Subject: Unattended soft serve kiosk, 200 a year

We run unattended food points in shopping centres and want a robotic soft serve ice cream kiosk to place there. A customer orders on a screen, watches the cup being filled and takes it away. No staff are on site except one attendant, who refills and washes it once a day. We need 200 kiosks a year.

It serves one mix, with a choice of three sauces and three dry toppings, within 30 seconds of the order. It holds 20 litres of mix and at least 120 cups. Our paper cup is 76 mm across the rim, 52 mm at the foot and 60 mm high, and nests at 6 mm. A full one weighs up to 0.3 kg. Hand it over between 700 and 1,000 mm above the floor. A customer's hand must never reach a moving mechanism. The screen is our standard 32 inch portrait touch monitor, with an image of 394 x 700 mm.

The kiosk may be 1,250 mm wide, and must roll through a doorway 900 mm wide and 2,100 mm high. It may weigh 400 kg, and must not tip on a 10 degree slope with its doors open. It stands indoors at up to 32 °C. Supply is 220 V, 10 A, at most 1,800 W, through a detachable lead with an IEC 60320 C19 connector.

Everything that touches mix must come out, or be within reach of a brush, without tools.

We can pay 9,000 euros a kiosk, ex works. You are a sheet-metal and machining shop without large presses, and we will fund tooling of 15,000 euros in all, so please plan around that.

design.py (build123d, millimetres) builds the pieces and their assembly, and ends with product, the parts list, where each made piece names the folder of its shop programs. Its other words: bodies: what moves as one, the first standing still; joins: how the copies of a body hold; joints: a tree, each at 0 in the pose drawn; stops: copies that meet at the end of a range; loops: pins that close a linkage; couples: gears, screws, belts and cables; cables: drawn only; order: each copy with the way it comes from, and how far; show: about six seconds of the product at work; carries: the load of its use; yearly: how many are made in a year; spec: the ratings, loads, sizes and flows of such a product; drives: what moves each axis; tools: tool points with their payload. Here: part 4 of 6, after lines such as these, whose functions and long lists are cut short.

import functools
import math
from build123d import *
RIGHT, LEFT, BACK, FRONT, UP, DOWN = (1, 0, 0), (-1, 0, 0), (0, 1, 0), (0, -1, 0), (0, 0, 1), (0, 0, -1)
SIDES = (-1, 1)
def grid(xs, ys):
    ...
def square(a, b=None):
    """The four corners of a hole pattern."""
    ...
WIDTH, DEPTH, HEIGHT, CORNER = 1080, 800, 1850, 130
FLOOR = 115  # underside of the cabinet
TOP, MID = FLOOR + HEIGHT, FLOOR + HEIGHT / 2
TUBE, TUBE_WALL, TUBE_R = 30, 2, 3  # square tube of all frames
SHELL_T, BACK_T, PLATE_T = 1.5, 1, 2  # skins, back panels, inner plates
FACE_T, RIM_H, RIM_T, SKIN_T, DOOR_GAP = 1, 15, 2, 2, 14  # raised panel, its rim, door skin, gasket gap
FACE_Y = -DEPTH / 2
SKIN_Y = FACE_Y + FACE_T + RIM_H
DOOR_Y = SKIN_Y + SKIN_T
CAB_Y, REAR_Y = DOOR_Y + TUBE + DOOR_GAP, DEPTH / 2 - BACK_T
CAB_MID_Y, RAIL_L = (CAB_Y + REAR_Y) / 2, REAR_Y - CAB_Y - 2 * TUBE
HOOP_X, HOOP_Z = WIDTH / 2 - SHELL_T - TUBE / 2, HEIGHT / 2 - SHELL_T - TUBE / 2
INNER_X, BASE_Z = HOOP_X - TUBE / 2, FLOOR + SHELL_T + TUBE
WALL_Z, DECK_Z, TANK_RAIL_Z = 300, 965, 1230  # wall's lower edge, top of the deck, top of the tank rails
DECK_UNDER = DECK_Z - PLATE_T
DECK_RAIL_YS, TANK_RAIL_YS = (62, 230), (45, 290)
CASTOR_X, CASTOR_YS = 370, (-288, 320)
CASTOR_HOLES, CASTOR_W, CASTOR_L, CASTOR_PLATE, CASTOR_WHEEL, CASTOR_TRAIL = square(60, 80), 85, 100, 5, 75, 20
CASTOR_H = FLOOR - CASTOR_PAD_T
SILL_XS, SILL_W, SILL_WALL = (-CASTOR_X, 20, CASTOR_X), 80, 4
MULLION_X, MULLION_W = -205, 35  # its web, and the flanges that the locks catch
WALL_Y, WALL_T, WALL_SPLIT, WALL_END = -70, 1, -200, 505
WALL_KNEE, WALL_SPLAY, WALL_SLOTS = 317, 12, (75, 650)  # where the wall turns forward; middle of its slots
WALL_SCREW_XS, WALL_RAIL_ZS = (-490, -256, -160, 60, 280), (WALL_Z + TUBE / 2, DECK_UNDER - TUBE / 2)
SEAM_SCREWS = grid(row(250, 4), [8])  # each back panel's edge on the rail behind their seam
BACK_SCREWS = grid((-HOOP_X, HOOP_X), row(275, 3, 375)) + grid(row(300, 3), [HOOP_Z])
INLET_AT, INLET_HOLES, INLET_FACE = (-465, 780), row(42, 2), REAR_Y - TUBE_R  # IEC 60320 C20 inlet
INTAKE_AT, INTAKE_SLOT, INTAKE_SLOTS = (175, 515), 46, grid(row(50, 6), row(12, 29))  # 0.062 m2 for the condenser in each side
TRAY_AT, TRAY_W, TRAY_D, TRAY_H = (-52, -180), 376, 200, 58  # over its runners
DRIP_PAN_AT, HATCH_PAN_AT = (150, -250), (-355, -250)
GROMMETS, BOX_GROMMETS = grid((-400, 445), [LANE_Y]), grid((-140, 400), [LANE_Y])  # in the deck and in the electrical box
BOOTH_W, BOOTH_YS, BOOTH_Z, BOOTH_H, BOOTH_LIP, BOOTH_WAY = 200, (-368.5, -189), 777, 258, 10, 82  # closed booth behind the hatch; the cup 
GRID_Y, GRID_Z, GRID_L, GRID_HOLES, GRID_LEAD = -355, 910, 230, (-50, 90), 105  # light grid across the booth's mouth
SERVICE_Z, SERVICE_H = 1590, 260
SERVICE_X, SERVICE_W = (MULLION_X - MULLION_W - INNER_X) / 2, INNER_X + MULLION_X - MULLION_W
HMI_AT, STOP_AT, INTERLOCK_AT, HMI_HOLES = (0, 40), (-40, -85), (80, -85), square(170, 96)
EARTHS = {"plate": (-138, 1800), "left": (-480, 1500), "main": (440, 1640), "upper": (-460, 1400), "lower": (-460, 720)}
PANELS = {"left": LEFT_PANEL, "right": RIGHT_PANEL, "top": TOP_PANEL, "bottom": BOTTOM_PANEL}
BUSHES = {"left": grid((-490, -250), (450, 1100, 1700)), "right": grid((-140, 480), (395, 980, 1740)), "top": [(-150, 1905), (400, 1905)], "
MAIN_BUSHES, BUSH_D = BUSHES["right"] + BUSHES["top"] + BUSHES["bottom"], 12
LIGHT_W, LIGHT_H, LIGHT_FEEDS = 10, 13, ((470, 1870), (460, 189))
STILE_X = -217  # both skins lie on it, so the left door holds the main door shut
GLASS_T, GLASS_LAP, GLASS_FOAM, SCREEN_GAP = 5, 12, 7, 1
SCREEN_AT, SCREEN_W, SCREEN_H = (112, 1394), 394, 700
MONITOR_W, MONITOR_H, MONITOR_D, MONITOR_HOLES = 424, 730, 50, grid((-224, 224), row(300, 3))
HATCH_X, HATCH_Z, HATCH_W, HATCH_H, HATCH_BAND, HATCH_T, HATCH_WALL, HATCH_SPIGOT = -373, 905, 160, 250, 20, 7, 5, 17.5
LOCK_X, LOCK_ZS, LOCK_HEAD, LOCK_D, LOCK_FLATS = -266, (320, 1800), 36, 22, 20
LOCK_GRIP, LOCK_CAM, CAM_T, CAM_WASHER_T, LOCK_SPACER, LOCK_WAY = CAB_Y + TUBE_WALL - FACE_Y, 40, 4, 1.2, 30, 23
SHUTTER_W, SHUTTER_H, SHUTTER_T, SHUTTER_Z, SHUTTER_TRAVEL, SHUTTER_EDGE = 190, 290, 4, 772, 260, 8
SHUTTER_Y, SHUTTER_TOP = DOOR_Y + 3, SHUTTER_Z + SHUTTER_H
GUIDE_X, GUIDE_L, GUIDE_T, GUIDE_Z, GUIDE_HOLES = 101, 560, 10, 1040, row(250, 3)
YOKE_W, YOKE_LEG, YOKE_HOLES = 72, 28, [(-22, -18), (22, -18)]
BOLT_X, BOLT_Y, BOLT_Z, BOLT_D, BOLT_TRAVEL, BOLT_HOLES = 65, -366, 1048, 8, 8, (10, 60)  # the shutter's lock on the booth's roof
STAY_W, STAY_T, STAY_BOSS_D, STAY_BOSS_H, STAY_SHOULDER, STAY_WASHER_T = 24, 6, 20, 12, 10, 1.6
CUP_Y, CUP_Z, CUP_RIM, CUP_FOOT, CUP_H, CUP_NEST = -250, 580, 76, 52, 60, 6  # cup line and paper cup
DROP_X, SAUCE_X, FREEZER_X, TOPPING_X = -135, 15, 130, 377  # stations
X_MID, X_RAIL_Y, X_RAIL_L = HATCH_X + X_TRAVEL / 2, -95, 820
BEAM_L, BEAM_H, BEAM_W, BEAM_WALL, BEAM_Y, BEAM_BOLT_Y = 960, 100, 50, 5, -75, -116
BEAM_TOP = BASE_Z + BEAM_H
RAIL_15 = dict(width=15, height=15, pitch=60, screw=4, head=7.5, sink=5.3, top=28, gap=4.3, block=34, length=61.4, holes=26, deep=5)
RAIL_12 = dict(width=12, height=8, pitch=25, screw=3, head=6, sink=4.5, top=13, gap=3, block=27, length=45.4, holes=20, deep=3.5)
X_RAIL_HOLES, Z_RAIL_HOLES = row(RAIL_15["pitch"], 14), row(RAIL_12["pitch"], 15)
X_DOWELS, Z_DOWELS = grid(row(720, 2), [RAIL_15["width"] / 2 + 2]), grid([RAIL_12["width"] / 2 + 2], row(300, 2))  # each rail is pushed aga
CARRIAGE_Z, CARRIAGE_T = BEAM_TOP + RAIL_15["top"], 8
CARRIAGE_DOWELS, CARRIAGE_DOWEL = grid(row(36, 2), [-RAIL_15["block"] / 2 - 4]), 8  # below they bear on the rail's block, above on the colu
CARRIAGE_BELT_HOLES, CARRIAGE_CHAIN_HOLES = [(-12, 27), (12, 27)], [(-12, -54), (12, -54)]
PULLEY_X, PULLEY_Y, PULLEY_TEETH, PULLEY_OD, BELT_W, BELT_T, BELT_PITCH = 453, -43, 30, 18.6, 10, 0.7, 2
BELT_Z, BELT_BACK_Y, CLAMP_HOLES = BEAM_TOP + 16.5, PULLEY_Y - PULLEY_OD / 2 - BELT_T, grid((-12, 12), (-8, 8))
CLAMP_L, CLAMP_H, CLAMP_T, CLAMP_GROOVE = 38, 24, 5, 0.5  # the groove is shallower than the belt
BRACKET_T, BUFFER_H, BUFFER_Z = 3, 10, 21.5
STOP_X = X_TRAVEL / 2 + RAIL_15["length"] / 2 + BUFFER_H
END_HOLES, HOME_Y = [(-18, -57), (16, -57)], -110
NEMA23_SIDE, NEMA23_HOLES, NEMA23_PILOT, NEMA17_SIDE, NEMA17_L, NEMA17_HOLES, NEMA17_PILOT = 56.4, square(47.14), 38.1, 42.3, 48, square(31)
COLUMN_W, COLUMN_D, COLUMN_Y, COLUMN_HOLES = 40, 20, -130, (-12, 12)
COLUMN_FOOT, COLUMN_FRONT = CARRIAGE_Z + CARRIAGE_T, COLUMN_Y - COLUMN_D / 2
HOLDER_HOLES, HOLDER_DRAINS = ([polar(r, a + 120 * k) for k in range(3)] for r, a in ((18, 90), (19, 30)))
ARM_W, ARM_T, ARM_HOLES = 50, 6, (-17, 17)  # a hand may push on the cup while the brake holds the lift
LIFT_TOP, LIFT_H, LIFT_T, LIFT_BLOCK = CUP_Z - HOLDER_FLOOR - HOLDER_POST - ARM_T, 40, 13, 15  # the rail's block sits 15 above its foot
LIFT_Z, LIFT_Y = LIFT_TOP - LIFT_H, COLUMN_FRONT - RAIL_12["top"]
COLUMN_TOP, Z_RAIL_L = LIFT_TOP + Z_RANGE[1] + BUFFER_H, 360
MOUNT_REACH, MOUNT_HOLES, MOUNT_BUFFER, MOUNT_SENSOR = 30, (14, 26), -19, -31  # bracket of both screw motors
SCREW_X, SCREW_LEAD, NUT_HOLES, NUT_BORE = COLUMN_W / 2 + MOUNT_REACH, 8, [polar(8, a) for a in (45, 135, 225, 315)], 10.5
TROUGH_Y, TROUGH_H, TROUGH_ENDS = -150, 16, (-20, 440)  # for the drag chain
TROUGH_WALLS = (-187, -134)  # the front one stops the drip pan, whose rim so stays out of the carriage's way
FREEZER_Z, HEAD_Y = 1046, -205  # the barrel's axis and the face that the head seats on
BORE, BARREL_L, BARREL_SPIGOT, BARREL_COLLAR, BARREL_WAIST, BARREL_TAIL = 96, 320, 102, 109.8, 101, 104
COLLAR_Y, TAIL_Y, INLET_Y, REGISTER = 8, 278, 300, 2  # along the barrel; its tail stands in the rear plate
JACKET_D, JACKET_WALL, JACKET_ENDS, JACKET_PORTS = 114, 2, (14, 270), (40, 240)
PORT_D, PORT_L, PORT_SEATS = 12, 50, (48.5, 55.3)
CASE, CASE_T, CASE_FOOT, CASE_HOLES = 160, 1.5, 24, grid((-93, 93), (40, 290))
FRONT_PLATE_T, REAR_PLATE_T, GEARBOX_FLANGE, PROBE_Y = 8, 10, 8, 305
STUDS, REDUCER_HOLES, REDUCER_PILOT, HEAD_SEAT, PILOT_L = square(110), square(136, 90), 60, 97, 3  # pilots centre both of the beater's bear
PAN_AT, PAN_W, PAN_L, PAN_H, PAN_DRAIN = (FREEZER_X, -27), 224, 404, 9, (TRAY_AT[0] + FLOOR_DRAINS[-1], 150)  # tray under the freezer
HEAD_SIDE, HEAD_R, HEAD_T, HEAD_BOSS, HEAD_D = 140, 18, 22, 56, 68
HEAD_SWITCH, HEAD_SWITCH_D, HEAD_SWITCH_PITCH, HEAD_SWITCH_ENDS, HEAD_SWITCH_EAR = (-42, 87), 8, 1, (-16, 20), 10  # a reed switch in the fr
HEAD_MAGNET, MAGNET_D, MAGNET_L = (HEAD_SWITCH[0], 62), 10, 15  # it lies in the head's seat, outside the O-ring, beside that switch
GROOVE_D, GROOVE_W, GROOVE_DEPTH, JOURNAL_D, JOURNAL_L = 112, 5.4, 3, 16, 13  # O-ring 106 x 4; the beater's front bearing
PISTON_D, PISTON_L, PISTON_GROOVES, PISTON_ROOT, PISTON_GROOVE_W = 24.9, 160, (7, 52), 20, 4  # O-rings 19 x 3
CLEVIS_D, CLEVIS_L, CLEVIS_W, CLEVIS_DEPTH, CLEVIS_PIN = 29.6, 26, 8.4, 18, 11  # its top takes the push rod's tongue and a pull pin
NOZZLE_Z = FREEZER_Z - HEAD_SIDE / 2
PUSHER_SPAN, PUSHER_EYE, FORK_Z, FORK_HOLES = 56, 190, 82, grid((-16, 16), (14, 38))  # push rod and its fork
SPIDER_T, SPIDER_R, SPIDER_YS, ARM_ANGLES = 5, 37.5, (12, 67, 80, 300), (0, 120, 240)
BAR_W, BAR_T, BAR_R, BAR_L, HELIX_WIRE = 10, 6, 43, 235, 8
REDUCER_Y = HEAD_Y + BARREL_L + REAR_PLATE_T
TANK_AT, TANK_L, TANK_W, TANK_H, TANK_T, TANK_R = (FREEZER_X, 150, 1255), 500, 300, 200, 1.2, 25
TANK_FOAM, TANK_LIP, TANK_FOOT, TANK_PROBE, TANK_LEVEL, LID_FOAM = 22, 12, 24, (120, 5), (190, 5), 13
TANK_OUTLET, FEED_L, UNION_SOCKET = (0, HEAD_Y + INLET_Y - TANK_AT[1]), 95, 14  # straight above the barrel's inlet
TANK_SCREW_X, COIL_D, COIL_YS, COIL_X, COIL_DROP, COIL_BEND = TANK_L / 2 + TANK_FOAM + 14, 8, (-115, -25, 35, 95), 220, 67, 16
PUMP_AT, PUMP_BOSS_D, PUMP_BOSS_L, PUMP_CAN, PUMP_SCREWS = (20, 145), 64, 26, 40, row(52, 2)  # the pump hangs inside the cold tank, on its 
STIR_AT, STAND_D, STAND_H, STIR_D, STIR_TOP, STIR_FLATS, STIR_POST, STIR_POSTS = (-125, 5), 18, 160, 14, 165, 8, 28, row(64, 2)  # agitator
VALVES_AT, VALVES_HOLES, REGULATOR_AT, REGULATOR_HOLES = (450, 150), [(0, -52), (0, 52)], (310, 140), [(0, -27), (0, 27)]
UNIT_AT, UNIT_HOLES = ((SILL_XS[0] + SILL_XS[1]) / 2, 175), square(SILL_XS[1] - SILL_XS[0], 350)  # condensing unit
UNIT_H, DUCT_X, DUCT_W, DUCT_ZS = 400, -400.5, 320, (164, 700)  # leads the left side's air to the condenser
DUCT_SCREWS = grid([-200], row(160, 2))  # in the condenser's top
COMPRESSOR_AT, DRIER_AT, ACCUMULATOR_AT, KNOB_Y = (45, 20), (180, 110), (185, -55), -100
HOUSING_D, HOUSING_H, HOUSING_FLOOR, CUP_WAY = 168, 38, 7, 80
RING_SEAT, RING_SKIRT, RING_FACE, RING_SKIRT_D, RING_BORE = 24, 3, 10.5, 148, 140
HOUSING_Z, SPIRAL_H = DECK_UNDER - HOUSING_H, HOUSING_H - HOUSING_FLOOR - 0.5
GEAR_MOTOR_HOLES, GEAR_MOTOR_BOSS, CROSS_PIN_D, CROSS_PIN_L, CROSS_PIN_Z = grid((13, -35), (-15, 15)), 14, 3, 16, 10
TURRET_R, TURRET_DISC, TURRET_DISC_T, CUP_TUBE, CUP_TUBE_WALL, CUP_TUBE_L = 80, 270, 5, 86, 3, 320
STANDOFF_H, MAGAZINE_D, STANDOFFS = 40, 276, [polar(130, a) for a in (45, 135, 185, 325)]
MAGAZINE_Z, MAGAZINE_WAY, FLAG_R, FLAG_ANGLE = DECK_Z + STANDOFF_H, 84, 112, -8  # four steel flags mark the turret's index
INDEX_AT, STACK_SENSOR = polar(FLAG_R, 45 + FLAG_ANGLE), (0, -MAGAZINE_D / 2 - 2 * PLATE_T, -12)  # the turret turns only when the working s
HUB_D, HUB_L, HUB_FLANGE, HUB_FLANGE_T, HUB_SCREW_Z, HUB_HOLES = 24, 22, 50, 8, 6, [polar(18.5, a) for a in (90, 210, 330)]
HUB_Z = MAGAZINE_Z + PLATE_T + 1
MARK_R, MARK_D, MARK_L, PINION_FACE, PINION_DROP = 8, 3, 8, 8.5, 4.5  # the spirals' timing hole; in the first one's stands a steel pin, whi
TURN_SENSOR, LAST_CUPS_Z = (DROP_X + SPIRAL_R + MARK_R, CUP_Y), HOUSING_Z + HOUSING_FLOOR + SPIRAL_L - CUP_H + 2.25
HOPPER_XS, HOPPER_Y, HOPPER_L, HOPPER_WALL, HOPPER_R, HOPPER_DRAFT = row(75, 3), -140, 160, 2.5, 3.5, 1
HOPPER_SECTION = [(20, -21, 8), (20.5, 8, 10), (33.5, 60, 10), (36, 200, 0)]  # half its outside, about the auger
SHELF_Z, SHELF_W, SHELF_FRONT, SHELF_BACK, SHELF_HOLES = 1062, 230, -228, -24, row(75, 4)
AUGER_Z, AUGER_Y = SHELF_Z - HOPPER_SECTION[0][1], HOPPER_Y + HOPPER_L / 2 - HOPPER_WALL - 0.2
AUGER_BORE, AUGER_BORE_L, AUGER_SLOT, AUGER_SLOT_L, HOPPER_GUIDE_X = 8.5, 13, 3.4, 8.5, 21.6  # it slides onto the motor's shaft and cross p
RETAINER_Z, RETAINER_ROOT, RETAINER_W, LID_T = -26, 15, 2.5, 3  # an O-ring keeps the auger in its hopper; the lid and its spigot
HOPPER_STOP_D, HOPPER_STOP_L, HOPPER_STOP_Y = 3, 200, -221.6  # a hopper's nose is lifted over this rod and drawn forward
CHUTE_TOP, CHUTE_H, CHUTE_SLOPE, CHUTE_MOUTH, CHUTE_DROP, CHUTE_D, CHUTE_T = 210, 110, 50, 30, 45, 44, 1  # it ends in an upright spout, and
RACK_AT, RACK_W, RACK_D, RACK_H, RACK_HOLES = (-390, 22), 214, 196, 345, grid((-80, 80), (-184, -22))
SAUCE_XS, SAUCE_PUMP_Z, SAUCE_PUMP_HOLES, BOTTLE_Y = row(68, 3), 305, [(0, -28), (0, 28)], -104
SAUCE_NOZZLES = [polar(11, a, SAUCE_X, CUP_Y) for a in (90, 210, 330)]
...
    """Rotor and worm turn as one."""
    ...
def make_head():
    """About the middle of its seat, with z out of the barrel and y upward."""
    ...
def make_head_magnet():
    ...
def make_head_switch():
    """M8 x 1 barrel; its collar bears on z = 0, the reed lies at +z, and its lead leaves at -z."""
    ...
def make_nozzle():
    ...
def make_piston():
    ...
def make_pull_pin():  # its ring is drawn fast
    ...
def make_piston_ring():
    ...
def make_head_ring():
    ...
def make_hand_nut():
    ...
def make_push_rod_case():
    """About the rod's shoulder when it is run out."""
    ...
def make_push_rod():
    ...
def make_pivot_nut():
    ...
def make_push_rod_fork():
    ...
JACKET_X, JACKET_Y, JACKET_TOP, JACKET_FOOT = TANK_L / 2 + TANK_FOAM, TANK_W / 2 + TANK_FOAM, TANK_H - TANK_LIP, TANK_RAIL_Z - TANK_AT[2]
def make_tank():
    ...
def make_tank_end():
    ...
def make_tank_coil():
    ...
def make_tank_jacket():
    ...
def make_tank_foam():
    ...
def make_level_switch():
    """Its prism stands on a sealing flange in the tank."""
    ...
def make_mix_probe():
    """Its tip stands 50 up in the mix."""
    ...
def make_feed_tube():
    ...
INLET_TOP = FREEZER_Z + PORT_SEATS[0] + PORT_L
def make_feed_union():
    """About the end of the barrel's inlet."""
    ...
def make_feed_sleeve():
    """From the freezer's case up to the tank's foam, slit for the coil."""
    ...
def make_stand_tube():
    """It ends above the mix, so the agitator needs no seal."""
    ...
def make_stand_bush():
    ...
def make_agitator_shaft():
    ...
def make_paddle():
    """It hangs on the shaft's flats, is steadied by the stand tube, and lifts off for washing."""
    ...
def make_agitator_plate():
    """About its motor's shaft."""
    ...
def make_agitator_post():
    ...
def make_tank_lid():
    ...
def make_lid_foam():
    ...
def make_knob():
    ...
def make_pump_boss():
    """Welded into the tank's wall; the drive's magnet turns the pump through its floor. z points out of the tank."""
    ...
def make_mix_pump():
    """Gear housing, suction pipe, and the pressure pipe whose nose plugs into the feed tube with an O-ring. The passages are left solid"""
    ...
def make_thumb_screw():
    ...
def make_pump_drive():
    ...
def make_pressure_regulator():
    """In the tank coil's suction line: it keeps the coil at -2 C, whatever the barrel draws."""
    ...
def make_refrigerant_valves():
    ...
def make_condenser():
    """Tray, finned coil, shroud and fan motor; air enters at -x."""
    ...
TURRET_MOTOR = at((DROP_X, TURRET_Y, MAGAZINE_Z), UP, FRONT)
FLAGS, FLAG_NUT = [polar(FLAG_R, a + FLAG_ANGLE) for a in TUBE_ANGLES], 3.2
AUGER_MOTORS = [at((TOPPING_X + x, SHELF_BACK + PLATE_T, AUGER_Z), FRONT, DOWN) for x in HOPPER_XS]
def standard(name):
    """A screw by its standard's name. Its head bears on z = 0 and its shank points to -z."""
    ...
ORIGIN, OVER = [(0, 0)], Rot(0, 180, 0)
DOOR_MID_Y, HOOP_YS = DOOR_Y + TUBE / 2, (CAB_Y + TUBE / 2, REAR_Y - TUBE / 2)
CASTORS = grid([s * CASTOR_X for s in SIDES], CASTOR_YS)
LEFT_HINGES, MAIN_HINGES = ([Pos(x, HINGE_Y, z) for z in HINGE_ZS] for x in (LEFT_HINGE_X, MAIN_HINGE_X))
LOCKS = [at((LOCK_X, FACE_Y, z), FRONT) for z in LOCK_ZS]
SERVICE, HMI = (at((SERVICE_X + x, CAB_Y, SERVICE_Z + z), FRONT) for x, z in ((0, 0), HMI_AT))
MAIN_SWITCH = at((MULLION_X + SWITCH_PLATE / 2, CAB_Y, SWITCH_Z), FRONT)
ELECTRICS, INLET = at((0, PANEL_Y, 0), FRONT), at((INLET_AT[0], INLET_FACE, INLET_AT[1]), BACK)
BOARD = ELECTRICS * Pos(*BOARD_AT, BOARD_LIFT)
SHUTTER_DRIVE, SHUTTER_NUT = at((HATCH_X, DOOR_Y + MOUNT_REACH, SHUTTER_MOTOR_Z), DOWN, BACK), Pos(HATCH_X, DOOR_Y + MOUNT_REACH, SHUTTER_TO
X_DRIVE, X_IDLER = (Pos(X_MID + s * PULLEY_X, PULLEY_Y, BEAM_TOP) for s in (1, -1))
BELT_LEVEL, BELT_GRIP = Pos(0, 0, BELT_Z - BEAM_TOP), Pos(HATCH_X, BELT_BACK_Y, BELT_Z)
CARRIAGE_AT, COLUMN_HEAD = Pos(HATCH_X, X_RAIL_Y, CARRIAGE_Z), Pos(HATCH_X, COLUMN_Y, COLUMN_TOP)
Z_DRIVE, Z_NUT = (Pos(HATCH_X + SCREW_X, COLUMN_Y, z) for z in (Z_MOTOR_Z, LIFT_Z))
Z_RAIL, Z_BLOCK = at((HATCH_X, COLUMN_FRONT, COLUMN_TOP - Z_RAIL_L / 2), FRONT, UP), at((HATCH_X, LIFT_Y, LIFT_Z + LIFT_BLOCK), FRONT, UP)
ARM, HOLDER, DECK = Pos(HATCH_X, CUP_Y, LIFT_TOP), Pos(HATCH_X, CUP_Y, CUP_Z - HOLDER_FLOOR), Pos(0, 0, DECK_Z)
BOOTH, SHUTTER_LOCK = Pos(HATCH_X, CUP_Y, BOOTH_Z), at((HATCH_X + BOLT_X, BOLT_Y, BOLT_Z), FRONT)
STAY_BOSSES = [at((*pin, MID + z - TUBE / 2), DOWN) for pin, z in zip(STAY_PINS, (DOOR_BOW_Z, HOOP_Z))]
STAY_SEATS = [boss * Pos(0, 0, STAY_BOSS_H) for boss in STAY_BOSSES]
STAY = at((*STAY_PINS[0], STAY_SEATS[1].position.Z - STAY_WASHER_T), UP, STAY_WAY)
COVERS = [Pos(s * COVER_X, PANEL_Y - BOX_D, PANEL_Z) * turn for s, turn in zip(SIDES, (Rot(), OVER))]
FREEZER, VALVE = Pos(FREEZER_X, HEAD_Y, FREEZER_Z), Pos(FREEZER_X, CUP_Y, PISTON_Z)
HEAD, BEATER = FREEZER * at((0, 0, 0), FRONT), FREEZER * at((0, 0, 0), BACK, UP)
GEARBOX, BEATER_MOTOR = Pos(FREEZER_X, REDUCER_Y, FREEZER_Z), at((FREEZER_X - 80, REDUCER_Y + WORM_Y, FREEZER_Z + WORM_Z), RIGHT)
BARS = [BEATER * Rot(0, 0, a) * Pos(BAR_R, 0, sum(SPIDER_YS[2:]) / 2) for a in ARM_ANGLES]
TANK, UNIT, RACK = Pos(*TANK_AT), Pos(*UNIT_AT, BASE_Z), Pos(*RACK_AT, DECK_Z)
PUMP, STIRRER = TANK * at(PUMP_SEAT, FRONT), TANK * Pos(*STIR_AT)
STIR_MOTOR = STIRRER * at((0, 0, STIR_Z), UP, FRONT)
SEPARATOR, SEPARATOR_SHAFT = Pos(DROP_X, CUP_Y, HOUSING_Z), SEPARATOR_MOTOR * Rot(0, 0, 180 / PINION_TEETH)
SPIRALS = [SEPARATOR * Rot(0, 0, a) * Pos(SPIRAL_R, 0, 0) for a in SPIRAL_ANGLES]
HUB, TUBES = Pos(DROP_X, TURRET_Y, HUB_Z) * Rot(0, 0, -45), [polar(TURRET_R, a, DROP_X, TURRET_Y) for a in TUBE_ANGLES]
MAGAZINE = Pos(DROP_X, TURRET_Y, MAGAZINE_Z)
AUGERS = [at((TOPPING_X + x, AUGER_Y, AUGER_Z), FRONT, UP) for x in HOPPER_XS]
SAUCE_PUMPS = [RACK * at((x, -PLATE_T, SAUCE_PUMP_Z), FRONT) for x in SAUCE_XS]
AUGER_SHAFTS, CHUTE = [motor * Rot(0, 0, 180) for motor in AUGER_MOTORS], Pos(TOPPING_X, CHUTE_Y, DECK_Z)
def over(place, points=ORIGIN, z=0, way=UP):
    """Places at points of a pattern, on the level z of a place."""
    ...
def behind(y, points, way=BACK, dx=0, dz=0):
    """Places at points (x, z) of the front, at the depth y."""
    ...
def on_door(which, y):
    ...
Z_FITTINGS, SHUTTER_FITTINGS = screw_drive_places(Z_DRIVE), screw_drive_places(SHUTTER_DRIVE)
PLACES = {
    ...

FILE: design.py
    "Side rail": [Pos(s * x, CAB_MID_Y, z) for x, z in (*grid([HOOP_X], (*WALL_RAIL_ZS, TANK_RAIL_Z - TUBE / 2)), (CASTOR_X, MID + HOOP_Z)) for s in SIDES],
    "Cross rail": [*(Pos(0, WALL_Y + TUBE / 2, z) for z in WALL_RAIL_ZS), *(Pos(0, y, WALL_RAIL_ZS[1]) for y in DECK_RAIL_YS)],
    "Tank rail": [Pos(0, y, TANK_RAIL_Z - TUBE / 2) for y in TANK_RAIL_YS],
    "Back rail": [Pos(0, HOOP_YS[1], MID)],
    "Inlet plate": [INLET],
    "Stay boss": STAY_BOSSES,
    "Deck": [Pos(0, 0, DECK_UNDER)],
    "Clinch nut": over(DECK, DECK_NUTS, -PLATE_T, DOWN),
    "Small clinch nut": over(DECK, UPPER_NUTS) + over(DECK, RACK_NUTS, -PLATE_T, DOWN),
    "Mullion": [Pos(MULLION_X, CAB_Y, MID)],
    "Pickup hood": [BOOTH],
    "Booth side": [BOOTH * Pos(s * (BOOTH_W - SHELL_T) / 2, 0, 0) for s in SIDES],
    "Light grid": [at((HATCH_X + s * (BOOTH_W / 2 - SHELL_T), GRID_Y, GRID_Z), (-s, 0, 0), UP) for s in SIDES],
    "Shutter lock": [SHUTTER_LOCK],
    "Shutter bolt": [SHUTTER_LOCK],
    "Service plate": [Pos(SERVICE_X, CAB_Y, SERVICE_Z)],
    "Switch plate": [MAIN_SWITCH * Pos(0, 0, -PLATE_T)],
    "Earth stud": [*behind(PANEL_Y, [EARTHS["plate"]], FRONT), *behind(DOOR_Y, (EARTHS["left"], EARTHS["main"])), *behind(REAR_Y, (EARTHS["upper"], EARTHS["lower"]), FRONT)],
    "Electrical plate": [Pos(0, PANEL_Y, PANEL_Z)],
    "Box end": [Pos(s * (BOX_W + PLATE_T) / 2, PANEL_Y, PANEL_Z) for s in SIDES],
    "Box cover": COVERS,
    "Cover flap": [cover * at((FLAP_AT[0], -BACK_T, FLAP_AT[1]), FRONT) for cover in COVERS],
    "Side panel": [Pos(s * (WIDTH - SHELL_T) / 2, CAB_MID_Y, MID) for s in SIDES],
    "Roof": [Pos(0, CAB_MID_Y, TOP)],
    "Left hinge foot": LEFT_HINGES,
    "Left hinge pin": LEFT_HINGES,
    "Main hinge foot": MAIN_HINGES,
    "Castor": [Pos(x, y, 0) for x, y in CASTORS],
    "Castor wheel": [at((x, y + CASTOR_TRAIL, CASTOR_WHEEL / 2), RIGHT) for x, y in CASTORS],
    "Tray runner": [Pos(*TRAY_AT, FLOOR) * Rot(0, 0, a) * Pos(-TRAY_W / 2, 0, 0) for a in (0, 180)],
    "Condensate tray": [Pos(*TRAY_AT, FLOOR - TRAY_H + SHELL_T)],
    "Slotted wall": [Pos(WALL_KNEE, WALL_Y, WALL_Z)],
    "Hatch wall": [Pos(WALL_SPLIT, WALL_Y, WALL_Z)],
    "Upper back panel": [Pos(0, REAR_Y, MID)],
    "Lower back panel": [Pos(0, REAR_Y, MID) * OVER],
    "Door gasket": [Pos(0, CAB_Y, MID)],
    "Grommet": over(DECK, GROMMETS) + over(Pos(), BOX_GROMMETS, PANEL_Z - PANEL_H / 2 + PLATE_T),
    "Drip pan": [Pos(*DRIP_PAN_AT, BASE_Z)],
    "Hatch pan": [Pos(*HATCH_PAN_AT, BASE_Z)],
    # doors
    "Left door frame": [Pos((TUBE - WIDTH) / 2, DOOR_MID_Y, MID)],
    "Main door frame": [Pos((WIDTH - TUBE) / 2, DOOR_MID_Y, MID)],
    "Stile": [Pos(STILE_X, DOOR_MID_Y, MID)],
    "Left skin": on_door("left", DOOR_Y),
    "Main skin": on_door("main", DOOR_Y),
    **{f"{which.title()} panel": on_door(which, FACE_Y + FACE_T) for which in PANELS},
    **{f"{which.title()} rim": on_door(which, SKIN_Y) for which in PANELS},
    "Weld bush": behind(SKIN_Y, BUSHES["left"] + MAIN_BUSHES, FRONT),
    "Left hinge eye": LEFT_HINGES,
    "Main hinge eye": MAIN_HINGES,
    "Door stay": [STAY],
    "Stay screw": STAY_SEATS,
    "Stay washer": [STAY_SEATS[1] * Pos(0, 0, z) for z in (0, STAY_WASHER_T + STAY_T)],
    "Wave washer": [STAY_SEATS[1] * Pos(0, 0, STAY_SHOULDER - 0.65)],
    "Top light": on_door("top", SKIN_Y),
    "Bottom light": on_door("bottom", SKIN_Y),
    "Snap bush": behind(DOOR_Y, LIGHT_FEEDS),
    "Window trim": on_door("window", FACE_Y),
    "Window gasket": on_door("window", FACE_Y + FACE_T) + on_door("window", SKIN_Y - GLASS_FOAM),
    "Window": on_door("window", FACE_Y + FACE_T + (RIM_H - GLASS_T) / 2),
    "Bezel": behind(FACE_Y, [SCREEN_AT], FRONT),
    "Screen gasket": behind(FACE_Y + FACE_T, [SCREEN_AT], UP),
    "Monitor": behind(FACE_Y + FACE_T + SCREEN_GAP, [SCREEN_AT], UP),
    "Touch glass": behind(FACE_Y + FACE_T + SCREEN_GAP, [SCREEN_AT], UP),
    "Hatch rim": [at((HATCH_X, FACE_Y, HATCH_Z), FRONT)],
    "Lock spacer": behind(SKIN_Y, grid([LOCK_X], LOCK_ZS), FRONT),
    "Lock": LOCKS,
    "Lock plug": LOCKS,
    "Lock cam": [lock * Pos(0, 0, -LOCK_GRIP) for lock in LOCKS],
    "Cam washer": [lock * at((0, 0, -LOCK_GRIP - CAM_T), DOWN) for lock in LOCKS],
    "Panel nut": [lock * at((0, 0, FACE_Y - DOOR_Y), DOWN) for lock in LOCKS] + over(SERVICE, (STOP_AT, INTERLOCK_AT), -PLATE_T, DOWN) + over(MAIN_SWITCH, z=-PLATE_T, way=DOWN),
    "Shutter": [Pos(HATCH_X, SHUTTER_Y, SHUTTER_TOP)],
    "Soft edge": [Pos(HATCH_X, SHUTTER_Y, SHUTTER_Z)],
    "Shutter sill": [Pos(HATCH_X, DOOR_Y, SHUTTER_Z - SHUTTER_EDGE)],
    "Shutter guide": [Pos(HATCH_X + s * GUIDE_X, DOOR_Y, GUIDE_Z) * turn for s, turn in zip(SIDES, (OVER, Rot()))],
    "Shutter yoke": [Pos(HATCH_X, SHUTTER_Y + SHUTTER_T, SHUTTER_TOP)],
    "Shutter motor": [SHUTTER_DRIVE],
    "Shutter spindle": [SHUTTER_DRIVE],
    "Shutter nut": [SHUTTER_NUT],
    # cup handler
    "X beam": [Pos(X_MID, BEAM_Y, BASE_Z + BEAM_H / 2)],
    "X rail": [Pos(X_MID, X_RAIL_Y, BEAM_TOP)],
    "X block": [CARRIAGE_AT],
    "Rail dowel": over(Pos(X_MID, X_RAIL_Y, BEAM_TOP), X_DOWELS, 3.5, DOWN) + behind(COLUMN_FRONT - 2.5, Z_DOWELS, BACK, HATCH_X, COLUMN_TOP - Z_RAIL_L / 2),
    "Motor plate": [X_DRIVE],
    "X motor": [X_DRIVE],
    "X rotor": [X_DRIVE],
    "Plate nut": over(X_DRIVE, NEMA23_HOLES, BRACKET_T) + over(X_IDLER, way=DOWN),
    "Pulley": [X_DRIVE * BELT_LEVEL],
    "Idler plate": [X_IDLER],
    "Idler": [X_IDLER * BELT_LEVEL],
    "Idler sleeve": [X_IDLER * BELT_LEVEL],
    "Belt": [Pos(X_MID, PULLEY_Y, BELT_Z)],
    "Belt bracket": [BELT_GRIP],
    "Belt clamp": [BELT_GRIP],
    "Carriage plate": [CARRIAGE_AT],
    "Carriage dowel": over(CARRIAGE_AT, CARRIAGE_DOWELS, -3),
    "Chain bracket": [CARRIAGE_AT * Pos(0, CARRIAGE_CHAIN_HOLES[0][1], CARRIAGE_T)],
    "Chain trough": [Pos(sum(TROUGH_ENDS) / 2, sum(TROUGH_WALLS) / 2, BASE_Z)],
    "Column": [Pos(HATCH_X, COLUMN_Y, COLUMN_FOOT)],
    "Z rail": [Z_RAIL],
    "Z block": [Z_BLOCK],
    "Screw mount": [Z_DRIVE, SHUTTER_DRIVE],
    "Z motor": [Z_DRIVE],
    "Z spindle": [Z_DRIVE],
    "Z nut": [Z_NUT],
    "Column cap": [COLUMN_HEAD],
    "Spindle bush": [COLUMN_HEAD * Pos(SCREW_X, 0, BRACKET_T)],
    "Lift block": [Pos(HATCH_X, LIFT_Y, LIFT_Z)],
    "Arm": [ARM],
    "Holder post": over(HOLDER, HOLDER_HOLES, way=DOWN),
    "Cup holder": [HOLDER],
    "Cup": [Pos(HATCH_X, CUP_Y, CUP_Z)],
    "X buffer": [at((X_MID + s * STOP_X, X_RAIL_Y, BEAM_TOP + BUFFER_Z), (-s, 0, 0)) for s in SIDES],
    "Z buffer": [Z_FITTINGS["buffer"], COLUMN_HEAD * at((SCREW_X, MOUNT_BUFFER, 0), DOWN)],
    "Shutter buffer": [SHUTTER_FITTINGS["buffer"]],
    "X sensor": [at((X_MID - STOP_X - BRACKET_T, HOME_Y, BEAM_TOP + BUFFER_Z - 2), LEFT)],
    "Z sensor": [Z_FITTINGS["sensor"]],
    "Cup sensor": over(HOLDER, way=DOWN),
    "Shutter sensor": [SHUTTER_FITTINGS["sensor"]],
    "Turn sensor": over(DECK, [TURN_SENSOR]),
    "Index sensor": over(MAGAZINE, [INDEX_AT], way=DOWN),
    "Magazine sensor": [MAGAZINE * at(STACK_SENSOR, FRONT)],
    # freezer
    "Barrel": [FREEZER],
    "Evaporator jacket": [FREEZER],
    "Front plate": [FREEZER],
    "Rear plate": [FREEZER * Pos(0, BARREL_L, 0)],
    "Freezer case": [FREEZER],
    "Barrel foam": [FREEZER],
    "Port tube": [*over(FREEZER, grid([0], JACKET_PORTS), PORT_SEATS[1]), FREEZER * Pos(0, INLET_Y, PORT_SEATS[0]), *over(DECK, [PAN_DRAIN], BACK_T - PORT_L)],
    "Probe": [FREEZER * at((BARREL_TAIL / 2, PROBE_Y, 0), RIGHT)],
    "Freezer tray": over(DECK, [PAN_AT]),
    "Shaft seal": [FREEZER * Pos(0, SEAL_Y, 0)],
    "Beater shaft": [FREEZER],
    "Spider": [BEATER * Pos(0, 0, y) for y in SPIDER_YS],
    "Blade bar": [bar * Pos(-BAR_W / 2, 0, 0) for bar in BARS],
    "Blade": BARS,
    "Pusher helix": [BEATER * Pos(0, 0, SPIDER_YS[0] - HELIX_LEAD * HELIX_OVER / 360) * Rot(0, 0, -HELIX_OVER)],
    "Gearbox": [GEARBOX],
    "Worm wheel": [GEARBOX],
    "Beater motor": [BEATER_MOTOR],
    "Beater rotor": [BEATER_MOTOR],
    "Head": [HEAD],
    "Head ring": [HEAD * Pos(0, 0, GROOVE_DEPTH / 2)],
    "Head magnet": over(HEAD, [HEAD_MAGNET]),
    "Head switch": over(HEAD, [HEAD_SWITCH]),
    "Hand nut": over(HEAD, STUDS, HEAD_T),
    "Nozzle": [Pos(FREEZER_X, CUP_Y, NOZZLE_Z)],
    "Piston": [VALVE],
    "Piston ring": [VALVE * Pos(0, 0, z) for z in PISTON_GROOVES],
    "Push rod": [VALVE * Pos(0, 0, PISTON_L)],
    "Pull pin": [VALVE * at((CLEVIS_D / 2, 0, PISTON_L - CLEVIS_PIN), RIGHT)],
    "Push rod case": [VALVE * Pos(0, 0, PISTON_L)],
    "Push rod fork": [FREEZER * Pos(0, 0, FORK_Z)],
    "Pivot nut": [VALVE * at((PUSHER_SPAN / 2 + BRACKET_T, 0, PISTON_L + PUSHER_EYE), RIGHT)],
    "Tank": [TANK],
    "Tank end": [TANK * Pos(s * (TANK_L + TANK_T) / 2, 0, 0) for s in SIDES],
    "Tank coil": [TANK],
    "Tank jacket": [TANK * Pos(0, 0, JACKET_TOP)],
    "Tank foam": [TANK],
    "Level switch": over(TANK, [TANK_LEVEL]),
    "Mix probe": over(TANK, [TANK_PROBE]),
    "Feed tube": over(TANK, [TANK_OUTLET]),
    "Feed union": [Pos(FREEZER_X, HEAD_Y + INLET_Y, INLET_TOP)],
    "Feed sleeve": [FREEZER * Pos(0, INLET_Y, CASE / 2)],
    "Stand tube": [STIRRER],
    "Stand bush": over(STIRRER, z=STAND_H, way=DOWN),
    "Agitator post": over(STIR_MOTOR, grid([0], STIR_POSTS), PLATE_T),
    "Agitator plate": [STIR_MOTOR],
    "Agitator shaft": [STIRRER],
    "Paddle": [STIRRER],
    "Tank lid": [TANK * Pos(0, 0, TANK_H + BACK_T)],
    "Lid foam": [TANK * Pos(0, 0, TANK_H + BACK_T)],
    "Knob": [TANK * Pos(0, KNOB_Y, TANK_H + BACK_T)],
    "Pump boss": [PUMP],
    "Mix pump": [PUMP],
    "Thumb screw": over(PUMP, grid(PUMP_SCREWS, [0]), -32, DOWN),
    "Pump drive": over(PUMP, z=PUMP_BOSS_L),
    "Pressure regulator": over(DECK, [REGULATOR_AT]),
    "Refrigerant valves": over(DECK, [VALVES_AT]),
    "Condenser": [UNIT],
    "Compressor": over(UNIT, [COMPRESSOR_AT]),
    "Drier": over(UNIT, [DRIER_AT], 20),
    "Accumulator": over(UNIT, [ACCUMULATOR_AT], 20),
    "Duct seal": [UNIT * Pos(-217, 0, 20)],
    "Air filter": [at((-WIDTH / 2, *INTAKE_AT), LEFT)],
    "Air duct": [Pos(DUCT_X, UNIT_AT[1], DUCT_ZS[0])],
    "Duct bracket": [Pos(DUCT_X, UNIT_AT[1], BASE_Z + UNIT_H)],
    # cup dropper
    "Separator housing": [SEPARATOR],
    "Ring gear": [SEPARATOR * Pos(0, 0, RING_SEAT)],
    "Spiral": [spiral * Pos(0, 0, HOUSING_FLOOR) for spiral in SPIRALS],
    "Timing pin": [SPIRALS[0] * Pos(MARK_R, 0, HOUSING_FLOOR + SPIRAL_H - MARK_L)],
    "Spiral pin": SPIRALS,
    "Pinion": [SEPARATOR_SHAFT * Pos(0, 0, PINION_DROP)],
    "Gear motor": [SEPARATOR_MOTOR, TURRET_MOTOR, *AUGER_MOTORS, STIR_MOTOR],
    "Gear motor shaft": [SEPARATOR_SHAFT, TURRET_MOTOR * Rot(0, 0, 45), *AUGER_SHAFTS, STIR_MOTOR],
    "Cross pin": [shaft * at((0, -CROSS_PIN_L / 2, CROSS_PIN_Z), BACK) for shaft in (*AUGER_SHAFTS, STIR_MOTOR)],
    "Magazine post": over(MAGAZINE, STANDOFFS, -STANDOFF_H),
    "Magazine floor": [MAGAZINE],
    "Steady post": over(MAGAZINE, STANDOFFS, PLATE_T),
    "Thrust washer": over(MAGAZINE, z=PLATE_T),
    "Turret hub": [HUB],
    "Turret disc": [HUB * Pos(0, 0, z) for z in (HUB_L, CUP_TUBE_L - 30)],
    "Flag nut": over(HUB, FLAGS, HUB_L + TURRET_DISC_T) + over(HUB, FLAGS, HUB_L, DOWN),
    "Cup tube": [Pos(x, y, HUB_Z + 2) for x, y in TUBES],
    "Cup stack": [Pos(x, y, MAGAZINE_Z + PLATE_T) for x, y in TUBES[:3]],
    "Last cups": [Pos(DROP_X, CUP_Y, LAST_CUPS_Z)],
    # toppings and sauces
    "Topping shelf": [Pos(TOPPING_X, SHELF_FRONT, SHELF_Z)],
    "Topping motor plate": [Pos(TOPPING_X, SHELF_BACK, DECK_Z)],
    "Hopper guide": [Pos(TOPPING_X + x + s * HOPPER_GUIDE_X, HOPPER_Y, SHELF_Z) for x in HOPPER_XS for s in SIDES],
    "Hopper stop": [Pos(TOPPING_X, HOPPER_STOP_Y, SHELF_Z + HOPPER_STOP_D / 2)],
    "Chute": [CHUTE * Pos(0, s * (CHUTE_D - CHUTE_T) / 2, 0) for s in SIDES],
    "Chute side": [CHUTE * Rot(0, 0, a) for a in (180, 0)],
    "Hopper": [Pos(TOPPING_X + x, HOPPER_Y, AUGER_Z) for x in HOPPER_XS],
    "Hopper lid": [Pos(TOPPING_X + x, HOPPER_Y, AUGER_Z + HOPPER_SECTION[-1][1]) for x in HOPPER_XS],
    "Auger": AUGERS,
    "Auger ring": [auger * Pos(0, 0, RETAINER_Z) for auger in AUGERS],
    "Sauce rack": [RACK],
    "Sauce bottle": over(RACK, grid(SAUCE_XS, [BOTTLE_Y]), PLATE_T),
    "Sauce pump": SAUCE_PUMPS,
    "Sauce rotor": SAUCE_PUMPS,
    "Sauce nozzle": over(DECK, SAUCE_NOZZLES),
    "Thin nut": over(DECK, SAUCE_NOZZLES, -PLATE_T, DOWN) + over(TANK, [TANK_LEVEL, TANK_PROBE], -TANK_T, DOWN),
    "UV lamp": over(DECK, LAMPS[:1], -PLATE_T, DOWN),
    "Chamber light": over(DECK, LAMPS[1:], -PLATE_T, DOWN),
    # electrics
    "DIN rail": over(ELECTRICS, [DIN_AT]),
    "Breaker": over(ELECTRICS, [(BREAKER_X, DIN_AT[1])]),
    "Contactor": over(ELECTRICS, grid(CONTACTOR_XS, [DIN_AT[1]])),
    "Buffer module": over(ELECTRICS, [(BUFFER_X, DIN_AT[1])]),
    "Terminals": over(ELECTRICS, [(TERMINALS_X, DIN_AT[1])]),
    "Power supply": over(ELECTRICS, [SUPPLY_AT]),
    "Computer": over(ELECTRICS, [COMPUTER_AT]),
    "Inverter": over(ELECTRICS, [INVERTER_AT]),
    "Stepper driver": over(ELECTRICS, DRIVERS),
    "Board post": over(BOARD, BOARD_HOLES, -BOARD_LIFT - PLATE_T),
    "Controller board": [BOARD],
    "Service screen": [HMI],
    "Service glass": [HMI],
    "Stop button": over(SERVICE, [STOP_AT]),
    "Door switch": [*over(SERVICE, [INTERLOCK_AT]), MAIN_SWITCH],
    "Mains inlet": [INLET],
}


def fixings(name, pattern, z, way=UP):
    """The places of a screw pattern on every copy of a piece."""
    return [screw for place in PLACES[name] for screw in over(place, pattern, z, way)]


SHEET_SCREW = "TAPPING 4.2x9.5"
# Set screws, and the screws of the handler, the cams, the gearbox and the motors, go in with threadlocker, which has no join
# The screws in the shutter's yoke have a dry nylon patch instead, which leaves the acrylic sound
STANDARD = {  # screws: their size and their places
    "Castor bolt": ("ISO4017 M8x16", fixings("Castor", CASTOR_HOLES, CASTOR_H - CASTOR_PLATE, DOWN)),
    "Grid screw": ("ISO7380 M4x8", fixings("Light grid", grid(GRID_HOLES, [0]), -SHELL_T, DOWN)),
    "Bolt case screw": ("ISO7380 M4x8", over(BOOTH, [(BOLT_X, BOLT_Y + y - CUP_Y) for y in BOLT_HOLES], BOOTH_H - SHELL_T, DOWN)),
    "Wall screw": (SHEET_SCREW, behind(WALL_Y - WALL_T, grid(WALL_SCREW_XS, WALL_RAIL_ZS), FRONT)),
    "Back screw": (SHEET_SCREW, behind(DEPTH / 2, [(x, MID + s * z) for s in SIDES for x, z in BACK_SCREWS + SEAM_SCREWS])),
    "Inlet screw": ("ISO7380 M3x8", over(INLET, grid(INLET_HOLES, [0]), 3)),
    "Left panel screw": ("ISO7380 M4x10", behind(DOOR_Y, BUSHES["left"])),
    "Main panel screw": ("ISO7380 M4x10", behind(DOOR_Y, MAIN_BUSHES)),
    "Monitor screw": (SHEET_SCREW, behind(DOOR_Y + 2, MONITOR_HOLES, BACK, *SCREEN_AT)),
    "Cam screw": ("ISO7380 M5x10", fixings("Cam washer", ORIGIN, CAM_WASHER_T)),
    "Guide screw": ("TAPPING 2.9x16", behind(DOOR_Y + GUIDE_T, grid((-GUIDE_X, GUIDE_X), GUIDE_HOLES), BACK, HATCH_X, GUIDE_Z)),
    "Yoke screw": ("ISO7380 M3x8", behind(SHUTTER_Y, YOKE_HOLES, FRONT, HATCH_X, SHUTTER_TOP)),
    "Shutter nut screw": ("ISO4762 M3x8", over(SHUTTER_NUT, NUT_HOLES, -3.5, DOWN)),
    "Shutter mount screw": (SHEET_SCREW, SHUTTER_FITTINGS["mount"]),
    "Shutter motor screw": ("ISO4762 M3x6", SHUTTER_FITTINGS["motor"]),
    "Beam bolt": ("ISO4762 M8x20", [Pos(x, BEAM_BOLT_Y, BASE_Z + BEAM_WALL) for x in SILL_XS]),

    "X rail screw": ("ISO4762 M4x16", fixings("X rail", grid(X_RAIL_HOLES, [0]), RAIL_15["height"] - RAIL_15["sink"])),
    "End plate screw": ("ISO7380 M5x10", over(X_DRIVE, END_HOLES, BRACKET_T) + over(X_IDLER, [(-x, y) for x, y in END_HOLES], BRACKET_T)),
    "X motor screw": ("ISO4762 M5x16", over(X_DRIVE, NEMA23_HOLES, -5, DOWN)),
    "Pulley set screw": ("ISO4026 M4x5", [X_DRIVE * BELT_LEVEL * at((8.5, 0, -9.5), RIGHT)]),
    "Idler screw": ("ISO4762 M5x30", over(X_IDLER * BELT_LEVEL, z=8)),
    "Trough screw": ("ISO7380 M4x8", [Pos(x, TROUGH_Y, BASE_Z + BACK_T) for x in SILL_XS[1:]]),
    "Carriage screw": ("ISO4762 M4x12", over(CARRIAGE_AT, square(RAIL_15["holes"]), CARRIAGE_T)),
    "Bracket screw": ("ISO7380 M4x8", over(CARRIAGE_AT, CARRIAGE_BELT_HOLES + CARRIAGE_CHAIN_HOLES, CARRIAGE_T + BRACKET_T)),
    "Clamp screw": ("ISO4762 M3x8", behind(BELT_BACK_Y + CLAMP_T, CLAMP_HOLES, BACK, HATCH_X, BELT_Z)),
    "Column screw": ("ISO4762 M5x20", fixings("Column", grid(COLUMN_HOLES, [0]), -CARRIAGE_T, DOWN)),
    "Cap screw": ("ISO7380 M5x12", over(COLUMN_HEAD, grid(COLUMN_HOLES, [0]), BRACKET_T)),
    "Z rail screw": ("ISO4762 M3x10", over(Z_RAIL, grid(Z_RAIL_HOLES[::2], [0]), RAIL_12["height"] - RAIL_12["sink"])),
    "Z mount screw": ("ISO7380 M4x10", Z_FITTINGS["mount"]),
    "Z motor screw": ("ISO4762 M3x6", Z_FITTINGS["motor"]),
    "Z nut screw": ("ISO4762 M3x10", over(Z_NUT, NUT_HOLES, -3.5, DOWN)),
    "Lift screw": ("ISO4762 M3x16", over(Z_BLOCK, square(RAIL_12["holes"]), LIFT_T)),
    "Arm screw": ("ISO7380 M4x16", over(ARM, grid(ARM_HOLES, [LIFT_Y - CUP_Y - LIFT_T / 2]), ARM_T)),
    "Holder screw": ("ISO7380 M5x16", over(ARM, HOLDER_HOLES, 0, DOWN)),
    "Case screw": ("ISO7380 M5x8", over(FREEZER, CASE_HOLES, CASE_T - CASE / 2)),
    "Gearbox bolt": ("ISO4017 M8x16", behind(REDUCER_Y + GEARBOX_FLANGE, REDUCER_HOLES, BACK, FREEZER_X, FREEZER_Z)),
    "Stud": ("ROD M8x50", over(HEAD, STUDS, 50 - FRONT_PLATE_T)),
    "Fork screw": ("ISO7380 M5x10", over(HEAD * Pos(0, FORK_Z), FORK_HOLES, BRACKET_T)),
    "Pivot screw": ("ISO4762 M6x70", [VALVE * at((-PUSHER_SPAN / 2 - BRACKET_T, 0, PISTON_L + PUSHER_EYE), LEFT)]),
    "Tank screw": (SHEET_SCREW, [Pos(TANK_AT[0] + s * TANK_SCREW_X, y, TANK_RAIL_Z + BACK_T) for s in SIDES for y in TANK_RAIL_YS]),
    "Knob screw": ("ISO7380 M5x10", fixings("Knob", ORIGIN, -BACK_T, DOWN)),
    "Pump screw": ("ISO4762 M5x12", fixings("Pump drive", grid([0], PUMP_SCREWS), 4)),
    "Agitator motor screw": ("ISO7380 M4x8", over(STIR_MOTOR, GEAR_MOTOR_HOLES, PLATE_T)),
    "Agitator screw": ("ISO7380 M5x10", over(STIR_MOTOR, grid([0], STIR_POSTS), 0, DOWN)),
    "Deck unit screw": (SHEET_SCREW, fixings("Pressure regulator", REGULATOR_HOLES, 3) + fixings("Refrigerant valves", VALVES_HOLES, 3)),
    "Duct screw": ("ISO7380 M4x8", over(UNIT, DUCT_SCREWS, UNIT_H + PLATE_T)),
    "Condenser bolt": ("ISO4017 M8x16", over(UNIT, UNIT_HOLES, 2)),
    "Housing screw": ("ISO4762 M4x45", over(DECK, SEPARATOR_EARS, HOUSING_Z - DECK_Z, DOWN)),
    "Separator motor screw": ("ISO7380 M4x8", over(SEPARATOR_MOTOR, GEAR_MOTOR_HOLES[1:], PLATE_T)),
    "Turret motor screw": ("ISO7380 M4x8", over(TURRET_MOTOR, GEAR_MOTOR_HOLES, PLATE_T)),
    "Hub set screw": ("ISO4026 M4x8", [HUB * at((11, 0, HUB_SCREW_Z), RIGHT)]),
    "Disc screw": ("ISO7380 M4x12", over(HUB, HUB_HOLES, HUB_L + TURRET_DISC_T)),
    "Index flag": ("ISO4017 M4x30", over(HUB, FLAGS, HUB_L + TURRET_DISC_T + FLAG_NUT)),
    "Shelf screw": (SHEET_SCREW, fixings("Topping motor plate", grid(SHELF_HOLES, [18]), PLATE_T)),
    "Auger motor screw": ("ISO7380 M4x8", [screw for motor in AUGER_MOTORS for screw in over(motor, GEAR_MOTOR_HOLES, PLATE_T)]),
    "Rack screw": ("ISO7380 M4x6", over(RACK, RACK_HOLES, PLATE_T)),
    "Sauce pump screw": ("TAPPING 2.9x9.5", fixings("Sauce pump", SAUCE_PUMP_HOLES, 2)),
    "Lamp screw": ("ISO7380 M4x6", [screw for lamp in ("UV lamp", "Chamber light") for screw in fixings(lamp, grid(LAMP_HOLES, [0]), 2)]),
    "DIN rail screw": (SHEET_SCREW, fixings("DIN rail", grid(DIN_HOLES, [0]), 1)),
    "Supply screw": ("ISO7380 M4x6", fixings("Power supply", SUPPLY_HOLES, -PLATE_T, DOWN)),
    "Computer screw": (SHEET_SCREW, fixings("Computer", COMPUTER_HOLES, 2)),
    "Drive screw": (SHEET_SCREW, fixings("Inverter", INVERTER_HOLES, 2) + fixings("Stepper driver", DRIVER_HOLES, 2)),
    "Board screw": ("ISO4762 M3x6", over(BOARD, BOARD_HOLES, BOARD_T)),
    "Cover screw": (SHEET_SCREW, [cover * at(p, FRONT) for cover in COVERS for p in up_at(-BACK_T, COVER_HOLES)]),
    "Screen screw": ("ISO7380 M4x8", over(HMI, HMI_HOLES, -PLATE_T, DOWN)),
}
PLACES |= {name: places for name, (_, places) in STANDARD.items()}


def placed(name, piece=None):
    return [place * (piece or standard(STANDARD[name][0])) for place in PLACES[name]]


if __name__ == "__main__":
    assembly = Compound(children=[
        *placed("Floor pan", make_floor_pan()),  # Floor pan
        *placed("Sill", make_sill()),  # Sill
        *placed("Nut pad", make_nut_pad()),  # Nut pad
        *placed("Castor pad", make_castor_pad()),  # Castor pad
        *placed("Front bow", make_front_bow()),  # Front bow
        *placed("Rear bow", make_rear_bow()),  # Rear bow
        *placed("Side rail", make_side_rail()),  # Side rail
        *placed("Cross rail", make_cross_rail()),  # Cross rail
        *placed("Tank rail", make_tank_rail()),  # Tank rail
        *placed("Back rail", make_back_rail()),  # Back rail
        *placed("Inlet plate", make_inlet_plate()),  # Inlet plate
        *placed("Stay boss", make_stay_boss()),  # Stay boss
        *placed("Deck", make_deck()),  # Deck
        *placed("Clinch nut", make_clinch_nut()),  # Clinch nut
        *placed("Small clinch nut", make_small_clinch_nut()),  # Small clinch nut
        *placed("Mullion", make_mullion()),  # Mullion
        *placed("Pickup hood", make_pickup_hood()),  # Pickup hood
        *placed("Booth side", make_booth_side()),  # Booth side
        *placed("Light grid", make_light_grid()),  # Light grid
        *placed("Shutter lock", make_shutter_lock()),  # Shutter lock
        *placed("Shutter bolt", make_shutter_bolt()),  # Shutter bolt
        *placed("Service plate", make_service_plate()),  # Service plate
        *placed("Switch plate", make_switch_plate()),  # Switch plate
        *placed("Earth stud", make_earth_stud()),  # Earth stud
        *placed("Electrical plate", make_electrical_plate()),  # Electrical plate
        *placed("Box end", make_box_end()),  # Box end
        *placed("Box cover", make_box_cover()),  # Box cover
        *placed("Cover flap", make_cover_flap()),  # Cover flap
        *placed("Side panel", make_side_panel()),  # Side panel
        *placed("Roof", make_roof()),  # Roof
        *placed("Left hinge foot", make_left_hinge_foot()),  # Left hinge foot
        *placed("Left hinge pin", make_left_hinge_pin()),  # Left hinge pin
        *placed("Main hinge foot", make_main_hinge_foot()),  # Main hinge foot
        *placed("Castor", make_castor()),  # Castor
        *placed("Castor wheel", make_castor_wheel()),  # Castor wheel
        *placed("Tray runner", make_tray_runner()),  # Tray runner
        *placed("Condensate tray", make_condensate_tray()),  # Condensate tray
        *placed("Slotted wall", make_slotted_wall()),  # Slotted wall
        *placed("Hatch wall", make_hatch_wall()),  # Hatch wall
        *placed("Upper back panel", make_upper_back_panel()),  # Upper back panel
        *placed("Lower back panel", make_lower_back_panel()),  # Lower back panel
        *placed("Door gasket", make_door_gasket()),  # Door gasket
        *placed("Grommet", make_grommet()),  # Grommet
        *placed("Drip pan", make_drip_pan()),  # Drip pan
        *placed("Hatch pan", make_hatch_pan()),  # Hatch pan
        *placed("Left door frame", make_left_door_frame()),  # Left door frame
        *placed("Main door frame", make_main_door_frame()),  # Main door frame
        *placed("Stile", make_stile()),  # Stile
        *placed("Left skin", make_left_skin()),  # Left skin
        *placed("Main skin", make_main_skin()),  # Main skin
        *placed("Left panel", make_left_panel()),  # Left panel
        *placed("Right panel", make_right_panel()),  # Right panel
        *placed("Top panel", make_top_panel()),  # Top panel
        *placed("Bottom panel", make_bottom_panel()),  # Bottom panel
        *placed("Left rim", make_left_rim()),  # Left rim
        *placed("Right rim", make_right_rim()),  # Right rim
        *placed("Top rim", make_top_rim()),  # Top rim
        *placed("Bottom rim", make_bottom_rim()),  # Bottom rim
        *placed("Weld bush", make_weld_bush()),  # Weld bush
        *placed("Left hinge eye", make_left_hinge_eye()),  # Left hinge eye
        *placed("Main hinge eye", make_main_hinge_eye()),  # Main hinge eye
        *placed("Door stay", make_door_stay()),  # Door stay
        *placed("Stay screw", make_stay_screw()),  # Stay screw
        *placed("Stay washer", make_stay_washer()),  # Stay washer
        *placed("Wave washer", make_wave_washer()),  # Wave washer
        *placed("Top light", make_top_light()),  # Top light
        *placed("Bottom light", make_bottom_light()),  # Bottom light
        *placed("Snap bush", make_snap_bush()),  # Snap bush
        *placed("Window trim", make_window_trim()),  # Window trim
        *placed("Window gasket", make_window_gasket()),  # Window gasket
        *placed("Window", make_window()),  # Window
        *placed("Bezel", make_bezel()),  # Bezel
        *placed("Screen gasket", make_screen_gasket()),  # Screen gasket
        *placed("Monitor", make_monitor()),  # Monitor
        *placed("Touch glass", make_touch_glass()),  # Touch glass
        *placed("Hatch rim", make_hatch_rim()),  # Hatch rim
        *placed("Lock spacer", make_lock_spacer()),  # Lock spacer
        *placed("Lock", make_lock()),  # Lock
        *placed("Lock plug", make_lock_plug()),  # Lock plug
        *placed("Lock cam", make_lock_cam()),  # Lock cam
        *placed("Cam washer", make_cam_washer()),  # Cam washer
        *placed("Panel nut", make_panel_nut()),  # Panel nut
        *placed("Shutter", make_shutter()),  # Shutter
        *placed("Soft edge", make_soft_edge()),  # Soft edge
        *placed("Shutter sill", make_shutter_sill()),  # Shutter sill
        *placed("Shutter guide", make_shutter_guide()),  # Shutter guide
        *placed("Shutter yoke", make_shutter_yoke()),  # Shutter yoke
        *placed("Shutter motor", make_screw_motor()),  # Shutter motor
        *placed("Shutter spindle", make_shutter_screw()),  # Shutter spindle
        *placed("Shutter nut", make_lead_nut()),  # Shutter nut
        *placed("X beam", make_x_beam()),  # X beam
        *placed("X rail", make_x_rail()),  # X rail
        *placed("X block", make_x_block()),  # X block
        *placed("Rail dowel", make_rail_dowel()),  # Rail dowel
        *placed("Motor plate", make_motor_plate()),  # Motor plate
        *placed("X motor", make_x_motor()),  # X motor
        *placed("X rotor", make_x_rotor()),  # X rotor
        *placed("Plate nut", make_plate_nut()),  # Plate nut
        *placed("Pulley", make_pulley()),  # Pulley
        *placed("Idler plate", make_idler_plate()),  # Idler plate
        *placed("Idler", make_idler()),  # Idler
        *placed("Idler sleeve", make_idler_sleeve()),  # Idler sleeve
        *placed("Belt", make_belt()),  # Belt
        *placed("Belt bracket", make_belt_bracket()),  # Belt bracket
        *placed("Belt clamp", make_belt_clamp()),  # Belt clamp
        *placed("Carriage plate", make_carriage_plate()),  # Carriage plate
        *placed("Carriage dowel", make_carriage_dowel()),  # Carriage dowel
        *placed("Chain bracket", make_chain_bracket()),  # Chain bracket
        *placed("Chain trough", make_chain_trough()),  # Chain trough
        *placed("Column", make_column()),  # Column
        *placed("Z rail", make_z_rail()),  # Z rail
        *placed("Z block", make_z_block()),  # Z block
        *placed("Screw mount", make_screw_mount()),  # Screw mount
        *placed("Z motor", make_z_motor()),  # Z motor
        *placed("Z spindle", make_z_screw()),  # Z spindle
        *placed("Z nut", make_lead_nut()),  # Z nut
        *placed("Column cap", make_column_cap()),  # Column cap
        *placed("Spindle bush", make_screw_bush()),  # Spindle bush
        *placed("Lift block", make_lift_block()),  # Lift block
        *placed("Arm", make_arm()),  # Arm
        *placed("Holder post", make_holder_post()),  # Holder post
        *placed("Cup holder", make_cup_holder()),  # Cup holder
        *placed("Cup", make_cup()),  # Cup
        *placed("X buffer", make_buffer()),  # X buffer
        *placed("Z buffer", make_buffer()),  # Z buffer
        *placed("Shutter buffer", make_buffer()),  # Shutter buffer
        *placed("X sensor", make_sensor()),  # X sensor
        *placed("Z sensor", make_sensor()),  # Z sensor
        *placed("Cup sensor", make_cup_sensor()),  # Cup sensor
        *placed("Shutter sensor", make_sensor()),  # Shutter sensor
        *placed("Turn sensor", make_sensor()),  # Turn sensor
        *placed("Index sensor", make_sensor()),  # Index sensor
        *placed("Magazine sensor", make_sensor()),  # Magazine sensor
        *placed("Barrel", make_barrel()),  # Barrel
        *placed("Evaporator jacket", make_evaporator_jacket()),  # Evaporator jacket
        *placed("Front plate", make_front_plate()),  # Front plate
        *placed("Rear plate", make_rear_plate()),  # Rear plate
        *placed("Freezer case", make_freezer_case()),  # Freezer case
        *placed("Barrel foam", make_barrel_foam()),  # Barrel foam
        *placed("Port tube", make_port_tube()),  # Port tube
        *placed("Probe", make_probe()),  # Probe
        *placed("Freezer tray", make_freezer_tray()),  # Freezer tray
        *placed("Shaft seal", make_shaft_seal()),  # Shaft seal
        *placed("Beater shaft", make_beater_shaft()),  # Beater shaft
        *placed("Spider", make_spider()),  # Spider
        *placed("Blade bar", make_blade_bar()),  # Blade bar
        *placed("Blade", make_blade()),  # Blade
        *placed("Pusher helix", make_pusher_helix()),  # Pusher helix
        *placed("Gearbox", make_gearbox()),  # Gearbox
        *placed("Worm wheel", make_worm_wheel()),  # Worm wheel
        *placed("Beater motor", make_beater_motor()),  # Beater motor
        *placed("Beater rotor", make_beater_rotor()),  # Beater rotor
        *placed("Head", make_head()),  # Head
        *placed("Head ring", make_head_ring()),  # Head ring
        *placed("Head magnet", make_head_magnet()),  # Head magnet
        *placed("Head switch", make_head_switch()),  # Head switch
        *placed("Hand nut", make_hand_nut()),  # Hand nut
        *placed("Nozzle", make_nozzle()),  # Nozzle
        *placed("Piston", make_piston()),  # Piston
        *placed("Piston ring", make_piston_ring()),  # Piston ring
        *placed("Push rod", make_push_rod()),  # Push rod
        *placed("Pull pin", make_pull_pin()),  # Pull pin
        *placed("Push rod case", make_push_rod_case()),  # Push rod case
        *placed("Push rod fork", make_push_rod_fork()),  # Push rod fork
        *placed("Pivot nut", make_pivot_nut()),  # Pivot nut
        *placed("Tank", make_tank()),  # Tank
        *placed("Tank end", make_tank_end()),  # Tank end
        *placed("Tank coil", make_tank_coil()),  # Tank coil
        *placed("Tank jacket", make_tank_jacket()),  # Tank jacket
        *placed("Tank foam", make_tank_foam()),  # Tank foam
        *placed("Level switch", make_level_switch()),  # Level switch
        *placed("Mix probe", make_mix_probe()),  # Mix probe
        *placed("Feed tube", make_feed_tube()),  # Feed tube
        *placed("Feed union", make_feed_union()),  # Feed union
        *placed("Feed sleeve", make_feed_sleeve()),  # Feed sleeve
        *placed("Stand tube", make_stand_tube()),  # Stand tube
        *placed("Stand bush", make_stand_bush()),  # Stand bush
        *placed("Agitator post", make_agitator_post()),  # Agitator post
        *placed("Agitator plate", make_agitator_plate()),  # Agitator plate
        *placed("Agitator shaft", make_agitator_shaft()),  # Agitator shaft
        *placed("Paddle", make_paddle()),  # Paddle
        *placed("Tank lid", make_tank_lid()),  # Tank lid
        *placed("Lid foam", make_lid_foam()),  # Lid foam
        *placed("Knob", make_knob()),  # Knob
        *placed("Pump boss", make_pump_boss()),  # Pump boss
        *placed("Mix pump", make_mix_pump()),  # Mix pump
        *placed("Thumb screw", make_thumb_screw()),  # Thumb screw
        *placed("Pump drive", make_pump_drive()),  # Pump drive
        *placed("Pressure regulator", make_pressure_regulator()),  # Pressure regulator
        *placed("Refrigerant valves", make_refrigerant_valves()),  # Refrigerant valves
        *placed("Condenser", make_condenser()),  # Condenser
